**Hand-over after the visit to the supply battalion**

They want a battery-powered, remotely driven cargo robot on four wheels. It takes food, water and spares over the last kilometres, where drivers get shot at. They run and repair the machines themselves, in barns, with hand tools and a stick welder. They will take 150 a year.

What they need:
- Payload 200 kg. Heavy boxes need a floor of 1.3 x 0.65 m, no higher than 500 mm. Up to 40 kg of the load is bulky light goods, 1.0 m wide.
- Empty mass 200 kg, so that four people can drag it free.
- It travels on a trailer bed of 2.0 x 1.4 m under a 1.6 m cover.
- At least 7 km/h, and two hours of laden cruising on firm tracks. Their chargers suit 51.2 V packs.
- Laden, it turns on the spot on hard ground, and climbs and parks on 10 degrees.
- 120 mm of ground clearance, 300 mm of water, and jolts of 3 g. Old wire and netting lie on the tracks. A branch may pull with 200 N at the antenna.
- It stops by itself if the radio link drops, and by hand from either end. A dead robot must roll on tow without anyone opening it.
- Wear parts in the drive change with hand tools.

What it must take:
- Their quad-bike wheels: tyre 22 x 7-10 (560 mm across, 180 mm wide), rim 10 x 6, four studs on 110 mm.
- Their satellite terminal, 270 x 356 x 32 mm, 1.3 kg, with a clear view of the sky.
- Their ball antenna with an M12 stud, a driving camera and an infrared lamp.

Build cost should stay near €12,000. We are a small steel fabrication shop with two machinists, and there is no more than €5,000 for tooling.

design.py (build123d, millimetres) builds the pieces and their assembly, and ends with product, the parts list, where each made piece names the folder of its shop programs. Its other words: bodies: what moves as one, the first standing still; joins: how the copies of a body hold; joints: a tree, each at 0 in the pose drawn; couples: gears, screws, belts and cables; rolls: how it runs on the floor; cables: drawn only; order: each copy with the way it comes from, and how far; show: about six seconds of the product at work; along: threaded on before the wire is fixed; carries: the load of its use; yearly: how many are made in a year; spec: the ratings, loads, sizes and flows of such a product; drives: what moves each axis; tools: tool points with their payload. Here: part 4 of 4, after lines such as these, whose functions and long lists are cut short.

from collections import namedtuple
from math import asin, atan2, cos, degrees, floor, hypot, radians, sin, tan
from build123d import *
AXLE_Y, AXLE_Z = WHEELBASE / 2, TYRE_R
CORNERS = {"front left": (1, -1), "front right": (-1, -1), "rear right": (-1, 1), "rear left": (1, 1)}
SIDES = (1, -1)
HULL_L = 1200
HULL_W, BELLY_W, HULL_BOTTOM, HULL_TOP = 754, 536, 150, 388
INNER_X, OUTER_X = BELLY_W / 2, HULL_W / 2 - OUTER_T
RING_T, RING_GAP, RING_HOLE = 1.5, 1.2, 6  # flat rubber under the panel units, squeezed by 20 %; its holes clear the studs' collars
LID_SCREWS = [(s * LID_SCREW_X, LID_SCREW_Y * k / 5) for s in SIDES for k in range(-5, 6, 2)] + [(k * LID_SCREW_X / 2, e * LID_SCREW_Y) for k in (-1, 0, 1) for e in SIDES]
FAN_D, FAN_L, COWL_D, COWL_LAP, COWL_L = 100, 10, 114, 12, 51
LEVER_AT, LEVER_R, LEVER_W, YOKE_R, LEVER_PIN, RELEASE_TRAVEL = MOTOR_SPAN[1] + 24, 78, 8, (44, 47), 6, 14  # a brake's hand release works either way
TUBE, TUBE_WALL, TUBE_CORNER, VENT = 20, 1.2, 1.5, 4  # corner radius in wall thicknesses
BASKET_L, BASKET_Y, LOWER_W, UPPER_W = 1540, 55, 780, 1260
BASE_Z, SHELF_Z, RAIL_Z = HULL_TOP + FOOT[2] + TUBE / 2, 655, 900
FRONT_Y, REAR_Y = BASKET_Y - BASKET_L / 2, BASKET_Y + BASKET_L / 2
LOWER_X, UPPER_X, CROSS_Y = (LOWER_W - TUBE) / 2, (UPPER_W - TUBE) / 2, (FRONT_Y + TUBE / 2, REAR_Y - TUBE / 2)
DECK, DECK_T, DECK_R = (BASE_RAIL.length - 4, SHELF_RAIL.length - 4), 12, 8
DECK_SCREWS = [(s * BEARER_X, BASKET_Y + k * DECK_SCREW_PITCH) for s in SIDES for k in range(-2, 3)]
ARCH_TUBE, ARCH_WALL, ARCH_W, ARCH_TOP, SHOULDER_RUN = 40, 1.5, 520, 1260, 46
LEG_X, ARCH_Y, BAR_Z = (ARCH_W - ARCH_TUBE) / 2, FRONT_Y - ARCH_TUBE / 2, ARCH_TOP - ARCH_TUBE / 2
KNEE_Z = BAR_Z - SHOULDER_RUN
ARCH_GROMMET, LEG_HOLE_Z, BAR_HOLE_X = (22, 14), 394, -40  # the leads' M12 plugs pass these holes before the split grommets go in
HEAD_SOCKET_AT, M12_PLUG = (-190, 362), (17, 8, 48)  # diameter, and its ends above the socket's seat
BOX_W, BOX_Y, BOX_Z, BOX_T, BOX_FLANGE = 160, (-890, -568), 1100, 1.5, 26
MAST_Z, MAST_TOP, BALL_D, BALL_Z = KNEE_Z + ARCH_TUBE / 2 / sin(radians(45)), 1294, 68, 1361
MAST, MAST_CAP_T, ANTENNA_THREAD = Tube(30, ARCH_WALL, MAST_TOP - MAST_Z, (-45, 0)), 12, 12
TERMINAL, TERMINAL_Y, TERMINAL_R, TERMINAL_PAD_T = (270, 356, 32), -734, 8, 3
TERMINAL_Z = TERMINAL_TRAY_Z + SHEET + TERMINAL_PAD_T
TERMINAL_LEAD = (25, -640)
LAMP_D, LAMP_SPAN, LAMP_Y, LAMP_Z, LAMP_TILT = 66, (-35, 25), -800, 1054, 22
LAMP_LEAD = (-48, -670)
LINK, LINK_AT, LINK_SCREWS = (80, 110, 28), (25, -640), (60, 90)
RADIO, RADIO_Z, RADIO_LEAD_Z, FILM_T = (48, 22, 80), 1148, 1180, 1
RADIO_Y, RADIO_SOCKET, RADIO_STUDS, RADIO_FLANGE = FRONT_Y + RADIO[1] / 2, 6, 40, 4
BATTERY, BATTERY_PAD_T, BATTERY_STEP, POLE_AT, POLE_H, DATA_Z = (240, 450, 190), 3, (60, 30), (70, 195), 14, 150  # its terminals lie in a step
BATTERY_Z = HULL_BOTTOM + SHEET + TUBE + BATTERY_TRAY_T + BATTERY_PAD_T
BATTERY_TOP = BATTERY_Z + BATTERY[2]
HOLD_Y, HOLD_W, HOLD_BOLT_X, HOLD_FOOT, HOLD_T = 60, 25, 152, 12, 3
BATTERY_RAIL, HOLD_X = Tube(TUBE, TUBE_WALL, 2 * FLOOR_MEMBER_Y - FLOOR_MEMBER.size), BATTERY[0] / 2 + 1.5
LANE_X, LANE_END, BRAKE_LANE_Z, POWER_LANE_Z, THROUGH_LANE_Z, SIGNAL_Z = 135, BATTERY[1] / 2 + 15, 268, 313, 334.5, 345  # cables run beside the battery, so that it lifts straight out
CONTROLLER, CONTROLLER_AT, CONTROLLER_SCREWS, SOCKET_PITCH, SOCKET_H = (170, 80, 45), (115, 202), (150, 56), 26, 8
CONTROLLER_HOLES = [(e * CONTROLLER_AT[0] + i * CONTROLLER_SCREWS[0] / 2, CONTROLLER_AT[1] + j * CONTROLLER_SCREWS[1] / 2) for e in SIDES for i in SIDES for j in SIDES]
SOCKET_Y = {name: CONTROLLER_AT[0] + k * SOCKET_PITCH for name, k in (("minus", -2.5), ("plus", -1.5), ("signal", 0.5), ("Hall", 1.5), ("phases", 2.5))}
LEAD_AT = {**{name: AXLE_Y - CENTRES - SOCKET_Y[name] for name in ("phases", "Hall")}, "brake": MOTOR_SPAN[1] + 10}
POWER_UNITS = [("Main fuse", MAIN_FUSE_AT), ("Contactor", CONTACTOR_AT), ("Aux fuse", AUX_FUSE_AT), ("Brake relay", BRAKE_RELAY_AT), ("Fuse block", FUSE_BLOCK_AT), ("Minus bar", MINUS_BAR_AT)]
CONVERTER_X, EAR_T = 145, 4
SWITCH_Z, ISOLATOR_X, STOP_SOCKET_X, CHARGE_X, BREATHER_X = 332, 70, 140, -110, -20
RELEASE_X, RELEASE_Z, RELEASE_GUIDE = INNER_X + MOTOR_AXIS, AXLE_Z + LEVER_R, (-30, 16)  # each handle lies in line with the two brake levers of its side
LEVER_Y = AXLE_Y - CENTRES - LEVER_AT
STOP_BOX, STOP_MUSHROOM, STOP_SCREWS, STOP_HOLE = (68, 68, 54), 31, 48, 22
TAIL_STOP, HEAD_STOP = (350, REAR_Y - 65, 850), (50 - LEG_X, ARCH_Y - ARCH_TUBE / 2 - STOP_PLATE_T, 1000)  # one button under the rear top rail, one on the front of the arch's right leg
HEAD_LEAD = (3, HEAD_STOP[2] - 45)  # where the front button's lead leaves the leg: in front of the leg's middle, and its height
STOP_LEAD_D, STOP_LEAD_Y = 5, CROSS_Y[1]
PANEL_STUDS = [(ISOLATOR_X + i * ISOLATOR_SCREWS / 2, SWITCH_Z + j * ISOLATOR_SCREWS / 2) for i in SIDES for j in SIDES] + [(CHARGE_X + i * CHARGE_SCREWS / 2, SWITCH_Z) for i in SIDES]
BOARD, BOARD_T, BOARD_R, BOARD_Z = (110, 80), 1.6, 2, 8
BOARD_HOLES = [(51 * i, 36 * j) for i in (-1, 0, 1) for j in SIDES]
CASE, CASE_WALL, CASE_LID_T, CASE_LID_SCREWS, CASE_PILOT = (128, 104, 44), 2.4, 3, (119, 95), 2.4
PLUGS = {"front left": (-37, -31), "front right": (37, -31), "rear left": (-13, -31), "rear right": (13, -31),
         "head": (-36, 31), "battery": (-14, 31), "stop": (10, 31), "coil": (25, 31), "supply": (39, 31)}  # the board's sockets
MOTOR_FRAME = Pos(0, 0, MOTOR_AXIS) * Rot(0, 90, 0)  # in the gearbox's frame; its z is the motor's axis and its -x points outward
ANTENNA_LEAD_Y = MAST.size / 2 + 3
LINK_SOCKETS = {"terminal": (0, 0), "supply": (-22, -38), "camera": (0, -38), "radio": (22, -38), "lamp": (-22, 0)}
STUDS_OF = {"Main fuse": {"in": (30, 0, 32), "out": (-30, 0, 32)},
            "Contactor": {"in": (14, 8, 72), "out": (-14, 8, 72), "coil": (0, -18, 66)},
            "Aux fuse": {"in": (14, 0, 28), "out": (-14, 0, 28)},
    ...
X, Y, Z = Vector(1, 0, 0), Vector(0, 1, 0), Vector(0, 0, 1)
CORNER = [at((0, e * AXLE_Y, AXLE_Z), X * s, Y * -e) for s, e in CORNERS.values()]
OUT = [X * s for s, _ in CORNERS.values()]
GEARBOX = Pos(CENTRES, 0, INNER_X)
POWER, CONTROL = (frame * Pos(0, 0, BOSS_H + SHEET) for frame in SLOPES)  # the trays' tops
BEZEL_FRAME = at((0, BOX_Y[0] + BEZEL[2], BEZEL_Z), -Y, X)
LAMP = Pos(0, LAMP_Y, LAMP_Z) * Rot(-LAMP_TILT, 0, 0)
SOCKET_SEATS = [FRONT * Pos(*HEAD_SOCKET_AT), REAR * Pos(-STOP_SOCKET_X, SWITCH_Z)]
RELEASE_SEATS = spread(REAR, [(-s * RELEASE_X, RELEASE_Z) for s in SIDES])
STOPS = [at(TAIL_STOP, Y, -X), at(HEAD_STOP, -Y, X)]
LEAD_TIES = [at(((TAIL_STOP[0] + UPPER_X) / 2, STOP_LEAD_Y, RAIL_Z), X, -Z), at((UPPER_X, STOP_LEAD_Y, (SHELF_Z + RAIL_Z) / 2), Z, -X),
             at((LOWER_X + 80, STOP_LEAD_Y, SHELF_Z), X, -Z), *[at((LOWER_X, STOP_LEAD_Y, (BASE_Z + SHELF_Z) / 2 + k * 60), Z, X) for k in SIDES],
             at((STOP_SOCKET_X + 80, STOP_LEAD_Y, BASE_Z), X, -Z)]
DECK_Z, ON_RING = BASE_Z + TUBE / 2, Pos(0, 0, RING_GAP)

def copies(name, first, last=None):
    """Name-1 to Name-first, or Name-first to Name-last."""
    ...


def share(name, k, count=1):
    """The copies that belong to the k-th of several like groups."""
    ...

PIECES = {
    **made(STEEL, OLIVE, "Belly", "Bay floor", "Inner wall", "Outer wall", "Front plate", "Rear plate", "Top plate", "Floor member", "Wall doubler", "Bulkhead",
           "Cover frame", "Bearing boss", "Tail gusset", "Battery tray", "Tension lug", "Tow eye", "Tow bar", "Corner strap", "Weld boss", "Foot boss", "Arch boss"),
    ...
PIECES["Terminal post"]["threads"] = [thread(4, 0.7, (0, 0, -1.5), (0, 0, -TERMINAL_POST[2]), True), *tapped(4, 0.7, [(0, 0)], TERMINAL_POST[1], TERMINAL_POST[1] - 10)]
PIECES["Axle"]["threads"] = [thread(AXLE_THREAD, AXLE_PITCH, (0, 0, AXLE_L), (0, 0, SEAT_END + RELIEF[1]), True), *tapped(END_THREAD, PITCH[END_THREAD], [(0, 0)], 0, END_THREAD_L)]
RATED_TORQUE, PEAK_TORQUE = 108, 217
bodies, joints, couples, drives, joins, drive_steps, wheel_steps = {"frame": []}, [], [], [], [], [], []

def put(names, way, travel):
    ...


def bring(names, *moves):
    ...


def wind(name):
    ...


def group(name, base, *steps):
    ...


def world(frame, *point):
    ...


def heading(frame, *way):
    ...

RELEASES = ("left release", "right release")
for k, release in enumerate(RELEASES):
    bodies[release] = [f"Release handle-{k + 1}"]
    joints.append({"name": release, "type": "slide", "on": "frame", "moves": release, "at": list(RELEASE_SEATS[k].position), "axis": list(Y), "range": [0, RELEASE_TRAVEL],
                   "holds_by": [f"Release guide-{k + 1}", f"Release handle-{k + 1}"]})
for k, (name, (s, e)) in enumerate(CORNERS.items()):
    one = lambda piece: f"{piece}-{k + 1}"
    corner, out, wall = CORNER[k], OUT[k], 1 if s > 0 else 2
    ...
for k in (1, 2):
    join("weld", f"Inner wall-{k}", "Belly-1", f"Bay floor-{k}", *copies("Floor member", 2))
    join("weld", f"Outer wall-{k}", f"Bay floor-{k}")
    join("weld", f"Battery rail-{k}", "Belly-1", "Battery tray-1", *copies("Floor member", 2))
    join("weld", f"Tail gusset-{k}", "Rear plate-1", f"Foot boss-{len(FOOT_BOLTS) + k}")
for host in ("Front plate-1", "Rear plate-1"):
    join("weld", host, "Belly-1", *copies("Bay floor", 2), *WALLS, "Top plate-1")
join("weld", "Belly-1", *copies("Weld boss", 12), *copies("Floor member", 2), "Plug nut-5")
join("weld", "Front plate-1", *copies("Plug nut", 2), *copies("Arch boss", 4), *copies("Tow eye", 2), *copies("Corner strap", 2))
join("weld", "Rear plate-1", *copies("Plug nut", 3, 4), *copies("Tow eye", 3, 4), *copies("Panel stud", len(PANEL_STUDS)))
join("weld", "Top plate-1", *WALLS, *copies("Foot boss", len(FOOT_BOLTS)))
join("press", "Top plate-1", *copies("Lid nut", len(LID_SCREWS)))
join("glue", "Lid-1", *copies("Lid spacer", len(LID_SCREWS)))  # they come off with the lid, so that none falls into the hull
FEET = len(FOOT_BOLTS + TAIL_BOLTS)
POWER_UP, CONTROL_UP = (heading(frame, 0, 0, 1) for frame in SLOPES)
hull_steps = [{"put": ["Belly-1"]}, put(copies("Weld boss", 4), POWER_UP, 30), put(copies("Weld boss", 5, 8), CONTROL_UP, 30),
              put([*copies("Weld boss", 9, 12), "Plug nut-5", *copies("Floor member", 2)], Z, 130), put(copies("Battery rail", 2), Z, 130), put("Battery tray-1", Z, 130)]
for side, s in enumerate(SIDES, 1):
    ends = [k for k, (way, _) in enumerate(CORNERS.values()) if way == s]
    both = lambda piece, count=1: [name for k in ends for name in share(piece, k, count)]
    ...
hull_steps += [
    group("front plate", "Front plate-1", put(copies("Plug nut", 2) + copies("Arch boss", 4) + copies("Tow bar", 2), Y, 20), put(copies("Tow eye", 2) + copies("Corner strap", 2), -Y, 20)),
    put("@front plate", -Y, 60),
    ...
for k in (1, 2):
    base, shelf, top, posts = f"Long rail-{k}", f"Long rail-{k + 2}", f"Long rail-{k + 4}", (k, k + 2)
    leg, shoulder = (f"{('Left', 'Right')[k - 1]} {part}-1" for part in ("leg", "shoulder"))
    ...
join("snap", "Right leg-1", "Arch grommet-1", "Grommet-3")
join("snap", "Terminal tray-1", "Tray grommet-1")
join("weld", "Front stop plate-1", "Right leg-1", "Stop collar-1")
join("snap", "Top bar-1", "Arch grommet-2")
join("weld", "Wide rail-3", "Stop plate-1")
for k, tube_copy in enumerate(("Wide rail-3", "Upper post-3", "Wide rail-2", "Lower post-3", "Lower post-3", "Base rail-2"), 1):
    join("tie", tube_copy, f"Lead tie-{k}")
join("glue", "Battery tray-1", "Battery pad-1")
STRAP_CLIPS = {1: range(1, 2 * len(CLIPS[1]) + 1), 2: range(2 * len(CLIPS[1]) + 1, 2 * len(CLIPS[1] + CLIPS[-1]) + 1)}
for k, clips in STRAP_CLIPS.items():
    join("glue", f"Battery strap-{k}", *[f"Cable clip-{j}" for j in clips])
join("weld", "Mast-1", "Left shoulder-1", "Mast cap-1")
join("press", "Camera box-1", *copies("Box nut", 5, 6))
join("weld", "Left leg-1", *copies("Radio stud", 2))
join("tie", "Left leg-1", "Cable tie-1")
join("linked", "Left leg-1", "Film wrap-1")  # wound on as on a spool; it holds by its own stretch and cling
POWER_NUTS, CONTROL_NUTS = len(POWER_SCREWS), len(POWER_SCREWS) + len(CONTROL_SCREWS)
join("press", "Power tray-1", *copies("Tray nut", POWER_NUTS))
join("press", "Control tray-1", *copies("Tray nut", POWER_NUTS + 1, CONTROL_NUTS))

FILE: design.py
basket_steps = [
    group("camera box", "Camera box-1", put(copies("Box nut", 5, 6), Z, 170),
          group("box front", "Box front-1", put(["Box nut-2", "Box nut-4"], -Z, 10)), put("@box front", -Y, 40),
          group("box back", "Box back-1", put(["Box nut-1", "Box nut-3"], -Z, 10)), put("@box back", Y, 40)),
    group("arch", "Top bar-1", put("Left shoulder-1", X, 40), put("Right shoulder-1", -X, 40), put(["Left leg-1", "Right leg-1"], -Z, 40),
          put(copies("Leg cap", 2), -Z, 40), put(copies("Arch foot", 2), Y, 40), put(copies("Foot plate", 2), Y, 40), put("Mast-1", Z, 50), put("Mast cap-1", Z, 20), put(copies("Radio stud", 2), Y, 20),
          put(copies("Upright", 2), -Y, 40), put("Cross bar-1", -Y, 40), bring("@camera box", -Z * 45, -Y * 200), put(copies("Strut", 2), -Y, 150),
          put("Front stop plate-1", -Y, 30), put("Stop collar-1", -Y, 30)),
    group("basket", "Long rail-1", put(copies("Base rail", 2), -X, 30), put("Long rail-2", -X, 30), put(copies("Deck bearer", 2), Z, 30), put("Tail bearer-1", Z, 30),
          put(copies("Basket foot", FEET), -Z, 30),
          put(copies("Lower post", 4), Z, 30), put(copies("Wide rail", 2), Z, 30), put(copies("Shelf rail", 2) + copies("Long rail", 3, 4), Z, 30),
          put("Side mesh-1", X, 30), put("Side mesh-2", -X, 30), put("End mesh-1", -Y, 30), put("End mesh-2", Y, 30),
          put(copies("Upper post", 4), Z, 30), put(copies("Brace", 2), -Y, 30), put(copies("Shelf mesh", 2), Z, 260),
          put(copies("Long rail", 5, 6), Z, 30), put("Wide rail-3", Z, 30), put("Stop plate-1", -Z, 30), put(copies("Upper mesh", 2), Z, 280), put("@arch", -Y, 130),
          put(copies("Deck nut", len(DECK_SCREWS)), Z, 30), put(["Arch grommet-1", "Grommet-3"], X, 20)),  # these two after painting
    bring("@basket", -Y * 12, Z * 150), put(copies("Foot washer", FEET), Z, 30), put(copies("Foot screw", FEET), Z, 60),
    put(copies("Arch washer", 4), -Y, 30), put(copies("Arch screw", 4), -Y, 30), put("Stop button-1", Y, 90), put(copies("Stop screw", 4), -Y, 30),
    put("Stop button-2", -Y, 110), put(copies("Stop screw", 5, 8), Y, 30),
    put("Panel plug-1", -Y, 20), put("Panel plug-2", Y, 20), *map(wind, copies("Lead tie", len(LEAD_TIES)))]
controller_steps = [bring(f"Controller-{k + 1}", Z * 50, -out * 220, Z * 220) for k, out in enumerate(OUT)] + [
    put(share(name, side, len(CONTROLLER_HOLES)), X * s, 20) for name in ("Controller washer", "Controller screw") for side, s in enumerate(SIDES)]
electric_steps = [
    put("Gland ring-1", -Y, 20), put("Panel socket-1", -Y, 30), bring("Gland nut-1", Y * 40, Z * 100),
    group("power tray", "Power tray-1", put(copies("Tray nut", POWER_NUTS), -POWER_UP, 10), put([f"{name}-1" for name, _ in POWER_UNITS], POWER_UP, 30), put(copies("Unit screw", POWER_NUTS), POWER_UP, 80)),
    group("control tray", "Control tray-1", put(copies("Tray nut", POWER_NUTS + 1, CONTROL_NUTS), -CONTROL_UP, 10), put([*copies("Converter", 2), "Board box-1"], CONTROL_UP, 30),
          put(copies("Unit screw", POWER_NUTS + 1, CONTROL_NUTS), CONTROL_UP, 50), put("Control board-1", CONTROL_UP, 40), put(copies("Case screw", len(BOARD_HOLES)), CONTROL_UP, 50)),
    put(["@power tray"], Z, 220), put(copies("Boss screw", 4), POWER_UP, 30), put(["@control tray"], Z, 220), put(copies("Boss screw", 5, 8), CONTROL_UP, 30),
    put(["Isolator gasket-1", "Socket gasket-1", "Breather ring-1", *copies("Gland ring", 2, 4)], Y, 20), put(["Isolator-1", "Charge socket-1", "Breather-1", "Panel socket-2"], Y, 60),
    *[put([f"Release guide-{k}", f"Release handle-{k}"], Y, 60) for k in (1, 2)],
    put(copies("Panel nut", len(PANEL_STUDS)), Y, 40), put(["Breather nut-1", *copies("Gland nut", 2, 4)], -Y, 60), put("Battery pad-1", Z, 260),
    # The harness is plugged into the board before its lid goes on.
    put("Board box lid-1", CONTROL_UP, 20), put(copies("Case screw", len(BOARD_HOLES) + 1, len(BOARD_HOLES) + 4), CONTROL_UP, 20)]
# Battery, lid and deck go in last, through the basket, and so come out first.
battery_steps = [
    put("Battery-1", Z, 1300),
    *[step for k, clips in STRAP_CLIPS.items() for step in (
        group(f"strap {k}", f"Battery strap-{k}", put(f"Strap pad-{k}", -Z, 200), *[put(f"Cable clip-{j}", X if j % 2 else -X, 20) for j in clips]), put(f"@strap {k}", Z, 1300))],
    put(copies("Boss screw", 9, 12), Z, 250),
    group("lid", "Lid-1", put(copies("Lid spacer", len(LID_SCREWS)), -Z, 20)),
    *[bring(names, Z * 550, Y * 400, Z * 500) for names in ("Lid gasket-1", "@lid", copies("Lid screw", len(LID_SCREWS)))],
    bring("Deck-1", Z * 300, Y * 1600), put(copies("Deck screw", len(DECK_SCREWS)), Z, 30)]
head_steps = [
    put("Grommet-1", -Z, 15), put("Grommet-2", X, 15), bring("Arch grommet-2", -Z * 15, -Y * 50, Z * 80),
    bring("Video link-1", Z * 5, -Y * 14, Z * 170), put(copies("Box screw", 7, 10), -Z, 20),
    group("camera", "Camera bezel-1", put("Camera-1", Y, 30), put(copies("Camera screw", 4), -Y, 30)), put("@camera", -Y, 80), put(copies("Bezel screw", 2), -Z, 20),
    put("Lamp bracket-1", -Z, 30), put(copies("Box screw", 5, 6), -Z, 70), put("Lamp-1", -Z, 70), put("Lamp screw-1", X, 20), put("Lamp screw-2", -X, 20),
    put("Terminal tray-1", Z, 20), put("Tray grommet-1", Z, 15), put(copies("Terminal post", 4), Z, 20), put("Terminal tray-2", Z, 20), put(copies("Box screw", 4), Z, 20), put("Terminal pad-1", Z, 20), put("Terminal-1", Z, 20), wind("Tape-1"), wind("Tape-2"),
    put("Antenna-1", Z, 30), put("Radio-1", Y, 20), put(copies("Radio nut", 2), Y, 30), wind("Film wrap-1"), wind("Cable tie-1")]

# Supply rails
#   51.2 V, 120 A: battery plus > main fuse 150 A > isolator > contactor > fuse block, back by the minus bar, all in 25 mm2.
#   51.2 V, 4 x 30 A: fuse block > each controller > minus bar, in 6 mm2. A motor takes 24 A rated and 46 A at peak torque;
#     each controller is set to draw 29 A at most, so peak torque is there up to 60 % of top speed.
#   51.2 V, 10 A: isolator > aux fuse > both converters, and brake relay > the four brake coils (0.4 A each) > minus bar.
#     The charging socket goes straight to the battery's own plug.
#   12 V, 0.8 A: converter 1 > control board, and through it the coils of contactor and brake relay.
#   12 V, 5.5 A: converter 2 > head socket > right leg > video link, which feeds the terminal, the camera, the lamp and the radio.
# Each motor: phases (three cores of 6 mm2 in a sleeve) by one cable from its controller; Hall sensors, thermistor and release switch by another; its brake coil by a third from the brake relay.
# Each controller: throttle, direction, enable and wheel pulses by one cable from the control board.
# The radio's serial line runs through the video link and the head socket to the board, which sends back the battery's charge, voltage and temperature from its data socket.
# A 12 V, coil, brake, stop or charging cable has all its cores in one sheath. The small plugs and lugs are not drawn
# Stop: the board's watchdog relay and the two stop buttons lie in series, and feed the coils of contactor and brake relay. Any of them, or a pulled basket plug, opens both
#   and takes the controllers' enable away. The brake coils have no path from the motors' side of the contactor, so the brakes close however fast the robot rolls.
# Heat: the hull stays sealed for wading. The motors' fans stir its air, and its 2.7 m2 of skin shed about 25 W/K: the 300 W lost in laden cruising warm it by 12 K.
#   Rated power is a 15 minute rating (1.4 kW lost, 27 K in 45 kJ/K of metal); beyond that the thermistors in windings and battery fold the current back.
RED, DARK, ORANGE, SIGNAL = "red rubber", "black rubber", "orange rubber", "grey rubber"
UNIT_FRAMES = {name: POWER * Pos(*place) for name, place in POWER_UNITS}
CONVERTERS = [CONTROL * Pos(s * CONVERTER_X, 0) for s in (-1, 1)]
cables = []


def lead(d, finish, *stops):
    cables.append({"d": d, "finish": finish, "through": [["frame", list(Vector(point)), list(Vector(way).normalized())] for point, way in stops]})


def stud(name, terminal, d, way, frame=None):
    """A ring lug on a unit's stud, leaving along the tray."""
    frame = frame or UNIT_FRAMES[name]
    x, y, top = STUDS_OF[name][terminal]
    return world(frame, x, y, top + d / 2), heading(frame, *way)


def plug_on_board(name, arriving=False):
    """Up out of the board's socket and through the notch in the nearer wall; the other way if arriving."""
    x, y = PLUGS[name]
    way, floor_z = (1 if y > 0 else -1), CASE_WALL + BOARD_Z + BOARD_T
    stops = [(world(CONTROL, x, y, floor_z), CONTROL_UP), (world(CONTROL, x, y, floor_z + 10), CONTROL_UP),
             *[(world(CONTROL, x, way * reach, floor_z + 26), heading(CONTROL, 0, way, 0)) for reach in (abs(y) + 16, CASE[1] / 2 + 2)]]
    return [(point, -toward) for point, toward in stops[::-1]] if arriving else stops


def over_the_lid(name):
    """From a socket on the nose's side, round and back across the box."""
    return [*plug_on_board(name), *[(world(CONTROL, PLUGS[name][0], y, CASE[2] + 28), heading(CONTROL, 0, -1, 0)) for y in (CASE[1] / 2 + 2, 0)]]


def into_socket(s, e, name, z, bend=25):
    """Outward through the inner wall's window and down into a controller."""
    x, y, top = s * (OUTER_X - CONTROLLER[2] / 2), e * SOCKET_Y[name], CONTROLLER_AT[1] + CONTROLLER[1] / 2 + SOCKET_H
    return [((x - s * bend, y, z), X * s), ((x, y, z - bend), -Z)] + [((x, y, top), -Z)] * (z - bend > top)


def along_battery(s, e, name, z, start, x=LANE_X, across_z=None):
    """From the start end along the battery's side, then outward to a controller."""
    y, across_z = e * SOCKET_Y[name], across_z or z
    return [((s * x, start * LANE_END, z), Y * -start), ((s * x, y + start * 20, z), Y * -start), ((s * (x + 20), y, across_z), X * s), *into_socket(s, e, name, across_z)]


def past_battery(s, level, start):
    """From the start end to the other, through the upper clips; level is 1 or -1."""
    return [((s * (LANE_X - 4), e * LANE_END, THROUGH_LANE_Z + 3.5 * level), Y * -start) for e in (start, -start)]


def up_the_leg(side):
    """From the head plug under the front rail, up inside the right leg, along the top bar and down into the camera box; two leads lie side by side."""
    (x, z), y, wall = HEAD_SOCKET_AT, ARCH_Y - side, ARCH_TUBE / 2 - LEG_X
    return [((x + side, -HULL_L / 2 - RING_GAP - M12_PLUG[2], z), -Y), ((wall + 27 + side, FRONT_Y + 2, LEG_HOLE_Z - 10), (0, -1, 0.4)), ((wall + 3, y, LEG_HOLE_Z), -X), ((wall - 4, y, LEG_HOLE_Z), -X),
            ((wall - 24, y, LEG_HOLE_Z + 20), Z), ((-LEG_X, y, KNEE_Z - 20), Z), ((SHOULDER_RUN - LEG_X + 20, y, BAR_Z + 6), X),
            ((BAR_HOLE_X - 22, y, BAR_Z + 6), X), ((BAR_HOLE_X, y, BAR_Z - 16), -Z), ((BAR_HOLE_X, y, BAR_Z - 25), -Z)]


def link_socket(name, rise=0):
    x, y = LINK_SOCKETS[name]
    return Vector(LINK_AT[0] + x, LINK_AT[1] + y, BOX_Z + BOX_T + LINK[2] + SOCKET_H + rise)


STEP_Z = BATTERY_TOP - BATTERY_STEP[1]
POLE_Z = STEP_Z + POLE_H + 4.5
isolator_in, isolator_out = (Vector(ISOLATOR_X + s * 14, HULL_L / 2 - 48, SWITCH_Z) for s in SIDES)
lead(9, RED, ((POLE_AT[0], POLE_AT[1], POLE_Z), Y), ((125, 370, 325), (0.4, 1, -0.5)), stud("Main fuse", "in", 9, (0.3, 1, 0)))
lead(9, RED, stud("Main fuse", "out", 9, (-0.2, 1, 0.3)), (isolator_in, (0, 1, 0.5)))
lead(9, RED, (isolator_out, -Y), stud("Contactor", "in", 9, (-0.8, -1, 0)))
lead(9, RED, stud("Contactor", "out", 9, (0, -1, 0)), stud("Fuse block", "in", 9, (1, -0.3, -0.5)))
lead(9, DARK, ((-POLE_AT[0], POLE_AT[1], POLE_Z), Y), ((-78, 330, 310), (0, 1, -0.8)), stud("Minus bar", "in", 9, (0, 1, -0.3)))
lead(7, ORANGE, ((CHARGE_X, HULL_L / 2 - 30, SWITCH_Z), -Y), ((-60, 400, 362), (0.4, -1, 0)), ((0, POLE_AT[1] + 12, STEP_Z + 7), -Y))
lead(4, RED, (isolator_out, (-1, -1, 0)), ((-40, 530, 315), (-1, -0.2, -0.3)), stud("Aux fuse", "in", 4, (-1, -0.3, -0.3)))
lead(4, RED, stud("Aux fuse", "out", 4, (-1, -0.6, 0.3)), stud("Brake relay", "in", 4, (0.3, -1, -0.2)))
lead(4, DARK, stud("Minus bar", "aux", 4, (-0.5, 0.5, 1)), stud("Brake relay", "minus", 4, (-0.2, 0.6, -1)))
for colour, start, level in ((RED, stud("Aux fuse", "out", 4, (0, -1, 0.9)), 1), (DARK, stud("Minus bar", "aux", 4, (0, -1, 0.9)), -1)):
    lead(4, colour, start, *past_battery(-1, level, 1), stud("Converter", "in" if colour == RED else "link", 4, (0.3, 1, -0.5), CONVERTERS[1]))
for colour, terminal, reach, rise in ((RED, "in", -105, 52), (DARK, "link", -92, 34)):
    lead(4, colour, stud("Converter", terminal, 4, (-1, -1, 0), CONVERTERS[1]), (world(CONTROL, 0, reach, rise), heading(CONTROL, -1, 0, 0)), stud("Converter", terminal, 4, (-1, 1, 0), CONVERTERS[0]))
lead(5, RED, stud("Converter", "out", 5, (0.6, 1, 0), CONVERTERS[0]), (world(CONTROL, -40, 92, 36), heading(CONTROL, 1, 0, 0)), (world(CONTROL, 15, 86, 38), heading(CONTROL, 1, -0.2, 0)), *plug_on_board("supply", True))
lead(4, SIGNAL, *over_the_lid("battery"), ((0, -BATTERY[1] / 2 - SOCKET_H, BATTERY_Z + DATA_Z), Y))
lead(5, SIGNAL, *over_the_lid("stop"), *past_battery(1, 1, -1), ((STOP_SOCKET_X, 400, SWITCH_Z + 8), Y), (world(SOCKET_SEATS[1] * ON_RING, 0, 0, -12), Y))
lead(5, SIGNAL, *over_the_lid("coil"), *past_battery(1, -1, -1), ((70, 350, 312), (-0.7, 1, 0)), stud("Contactor", "coil", 5, (-0.2, 1, -0.4)))
lead(4, SIGNAL, stud("Contactor", "coil", 4, (-1, 0, 0)), stud("Brake relay", "coil", 4, (-1, 0.3, -0.5)))
for k, (name, (s, e)) in enumerate(CORNERS.items()):
    level = POWER_LANE_Z - 4 - 20 * (e > 0)
    lead(6, RED, stud("Fuse block", name, 6, (0, -1, 0.3)), *along_battery(s, e, "plus", level, 1))
    lead(6, DARK, stud("Minus bar", name, 6, (0, -1, 0.3 if e > 0 else 0.6)), *along_battery(s, e, "minus", level + 8, 1))
    lead(5, SIGNAL, *plug_on_board(name), *along_battery(s, e, "signal", THROUGH_LANE_Z if e > 0 else SIGNAL_Z, -1, LANE_X + (15 if e < 0 else 4), SIGNAL_Z))
    for use, d, colour in (("phases", 10, ORANGE), ("Hall", 5, SIGNAL)):
        lead(d, colour, (world(CORNER[k] * GEARBOX, LEAD_AT[use], 0, 0), X * s), *into_socket(s, e, use, AXLE_Z, 30))
    gland, lane = world(CORNER[k] * GEARBOX * MOTOR_FRAME, COWL_D / 2 + 2, 0, LEAD_AT["brake"]), s * (HOLD_X + HOLD_T + 4.5)
    level = AXLE_Z if e > 0 else BRAKE_LANE_Z
    lead(4, DARK, stud("Brake relay", name, 4, (0, -1, 0.6)), *[((lane, y, level), -Y) for y in (LANE_END, gland.Y + 24)], (gland, X * s))
for release, s, seat in zip(RELEASES, SIDES, RELEASE_SEATS):
    nipples = [[f"{name} lever", [s * RELEASE_X, e * LEVER_Y, RELEASE_Z], list(-Y)] for e in SIDES for name, corner in CORNERS.items() if corner == (s, e)]
    cables.append({"d": 2, "finish": "steel", "through": [[release, list(world(seat * ON_RING, 0, 0, RELEASE_GUIDE[0] - RELEASE_TRAVEL - 6)), list(-Y)], *nipples]})
head_socket = world(SOCKET_SEATS[0] * ON_RING, 0, 0, -12)
lead(6, DARK, stud("Converter", "out", 6, (0, 0.5, 1), CONVERTERS[1]), (head_socket + X * 3, -Y))
lead(4, SIGNAL, *plug_on_board("head"), (world(CONTROL, -10, 78, 52), heading(CONTROL, 1, 0.1, 0.2)), ((-165, -545, 358), (-1, -0.2, 0.1)), (head_socket - X * 3, -Y))
lead(6, DARK, *up_the_leg(-3), (link_socket("supply"), -Z))
leg_wall, leg_lead_y = ARCH_TUBE / 2 - LEG_X, ARCH_Y - HEAD_LEAD[0]
lead(STOP_LEAD_D, SIGNAL, *up_the_leg(HEAD_LEAD[0])[:5], ((leg_wall - 24, leg_lead_y, HEAD_LEAD[1] - 20), Z), *[((leg_wall + x, leg_lead_y, HEAD_LEAD[1]), X) for x in (-4, 3)],
     (world(STOPS[1], 0, -20, -36), Z), (world(STOPS[1], 0, 0, -16), -Y))  # leaves the leg below its button
beside, (stop_x, stop_y, stop_z) = (TUBE + STOP_LEAD_D) / 2 + 0.5, TAIL_STOP
lead(STOP_LEAD_D, SIGNAL, (world(STOPS[0], 0, 0, -16), -Y), ((stop_x + 50, stop_y - 16, stop_z + 15), (0.3, 1, 0.3)), *[((x, STOP_LEAD_Y, RAIL_Z - beside), X) for x in (stop_x + 110, UPPER_X - beside - 20)],
     *[((UPPER_X - beside, STOP_LEAD_Y, z), -Z) for z in (RAIL_Z - beside - 20, SHELF_Z + 50)],
     *[((UPPER_X - run, STOP_LEAD_Y + beside, SHELF_Z + rise), (-1, 0, -0.8)) for run, rise in ((35, beside), (60, -beside))],
     *[((x, STOP_LEAD_Y, SHELF_Z - beside), -X) for x in (LOWER_X + 110, LOWER_X + beside + 20)], *[((LOWER_X + beside, STOP_LEAD_Y, z), -Z) for z in (SHELF_Z - beside - 20, BASE_Z - TUBE / 2)],
     ((LOWER_X - 10, STOP_LEAD_Y, HULL_TOP - 16), -X), *[((STOP_SOCKET_X + x, STOP_LEAD_Y, BASE_Z - beside), -X) for x in (160, 40)], (world(SOCKET_SEATS[1] * ON_RING, 0, 0, M12_PLUG[2]), -Y))
lead(3, DARK, *[((LEG_X, ARCH_Y + ANTENNA_LEAD_Y, z), -Z) for z in (MAST_TOP + MAST_CAP_T, MAST_TOP - 20)], ((LEG_X, RADIO_Y, RADIO_Z + RADIO[2] / 2 + RADIO_SOCKET), -Z))
lead(6, "white rubber", (link_socket("radio"), Z), ((BOX_W / 2 - 4, RADIO_Y, RADIO_LEAD_Z), X), ((LEG_X - RADIO[0] / 2, RADIO_Y, RADIO_LEAD_Z), X))
lead(6, DARK, (link_socket("terminal"), Z), ((*TERMINAL_LEAD, TERMINAL_Z - 8), Z))
lead(4, DARK, (link_socket("camera"), Z), (link_socket("camera", 24) - Y * 24, -Y), (world(BEZEL_FRAME, 0, 0, -42), -Y))
lead(4, DARK, (link_socket("lamp"), Z), ((-22, -655, BOX_Z + 62), (-1, -0.6, 0)), ((*LAMP_LEAD, BOX_Z + 30), -Z), ((*LAMP_LEAD, BOX_Z - 15), -Z),
     ((-25, -715, LAMP_Z - 10), (0.6, -1, 0)), (world(LAMP, 0, LAMP_D / 2 + 6, 0), heading(LAMP, 0, -1, 0)))

PAYLOAD = 200
WHEELS = [f"{name} wheel" for name in CORNERS]
product = {
    "name": "Four-wheel cargo ground robot",
    "yearly": 150,
    "pieces": PIECES,
    "bodies": bodies,
    "joins": joins,
    "joints": joints,
    "couples": couples,
    "drives": drives,
    "rolls": {"along": [0, -1, 0], "wheels": [[wheel, f"Tyre-{k}"] for k, wheel in enumerate(WHEELS, 1)]},
    "tools": [{"on": "Deck-1", "at": [0, BASKET_Y, BASE_Z + TUBE / 2 + DECK_T], "payload_kg": PAYLOAD}],
    "carries": [{"on": ["Deck-1"], "newtons": 10 * PAYLOAD}],
    "cables": cables,
    "order": hull_steps + controller_steps + drive_steps + electric_steps + wheel_steps + basket_steps + head_steps + battery_steps,
    "show": [{"move": {"roll": 1800}, "seconds": 2.5}, {"light": True, "seconds": 0.5}, {"move": {"roll": 0}, "seconds": 3}],
    "spec": {"size": [UPPER_W, TAIL_STOP[1] + STOP_BOX[2] + STOP_MUSHROOM - TERMINAL_Y + TERMINAL[1] / 2, BALL_Z + BALL_D / 2],
             "grams": 200000,
             "volts": 51.2, "watts": 4000, "run_hours": 2,  # the four motors' rating; the two hours are at the 1.2 kW that cruising laden takes
             "loads": [{"joint": wheel, "newton_metres": PEAK_TORQUE} for wheel in WHEELS]},
}
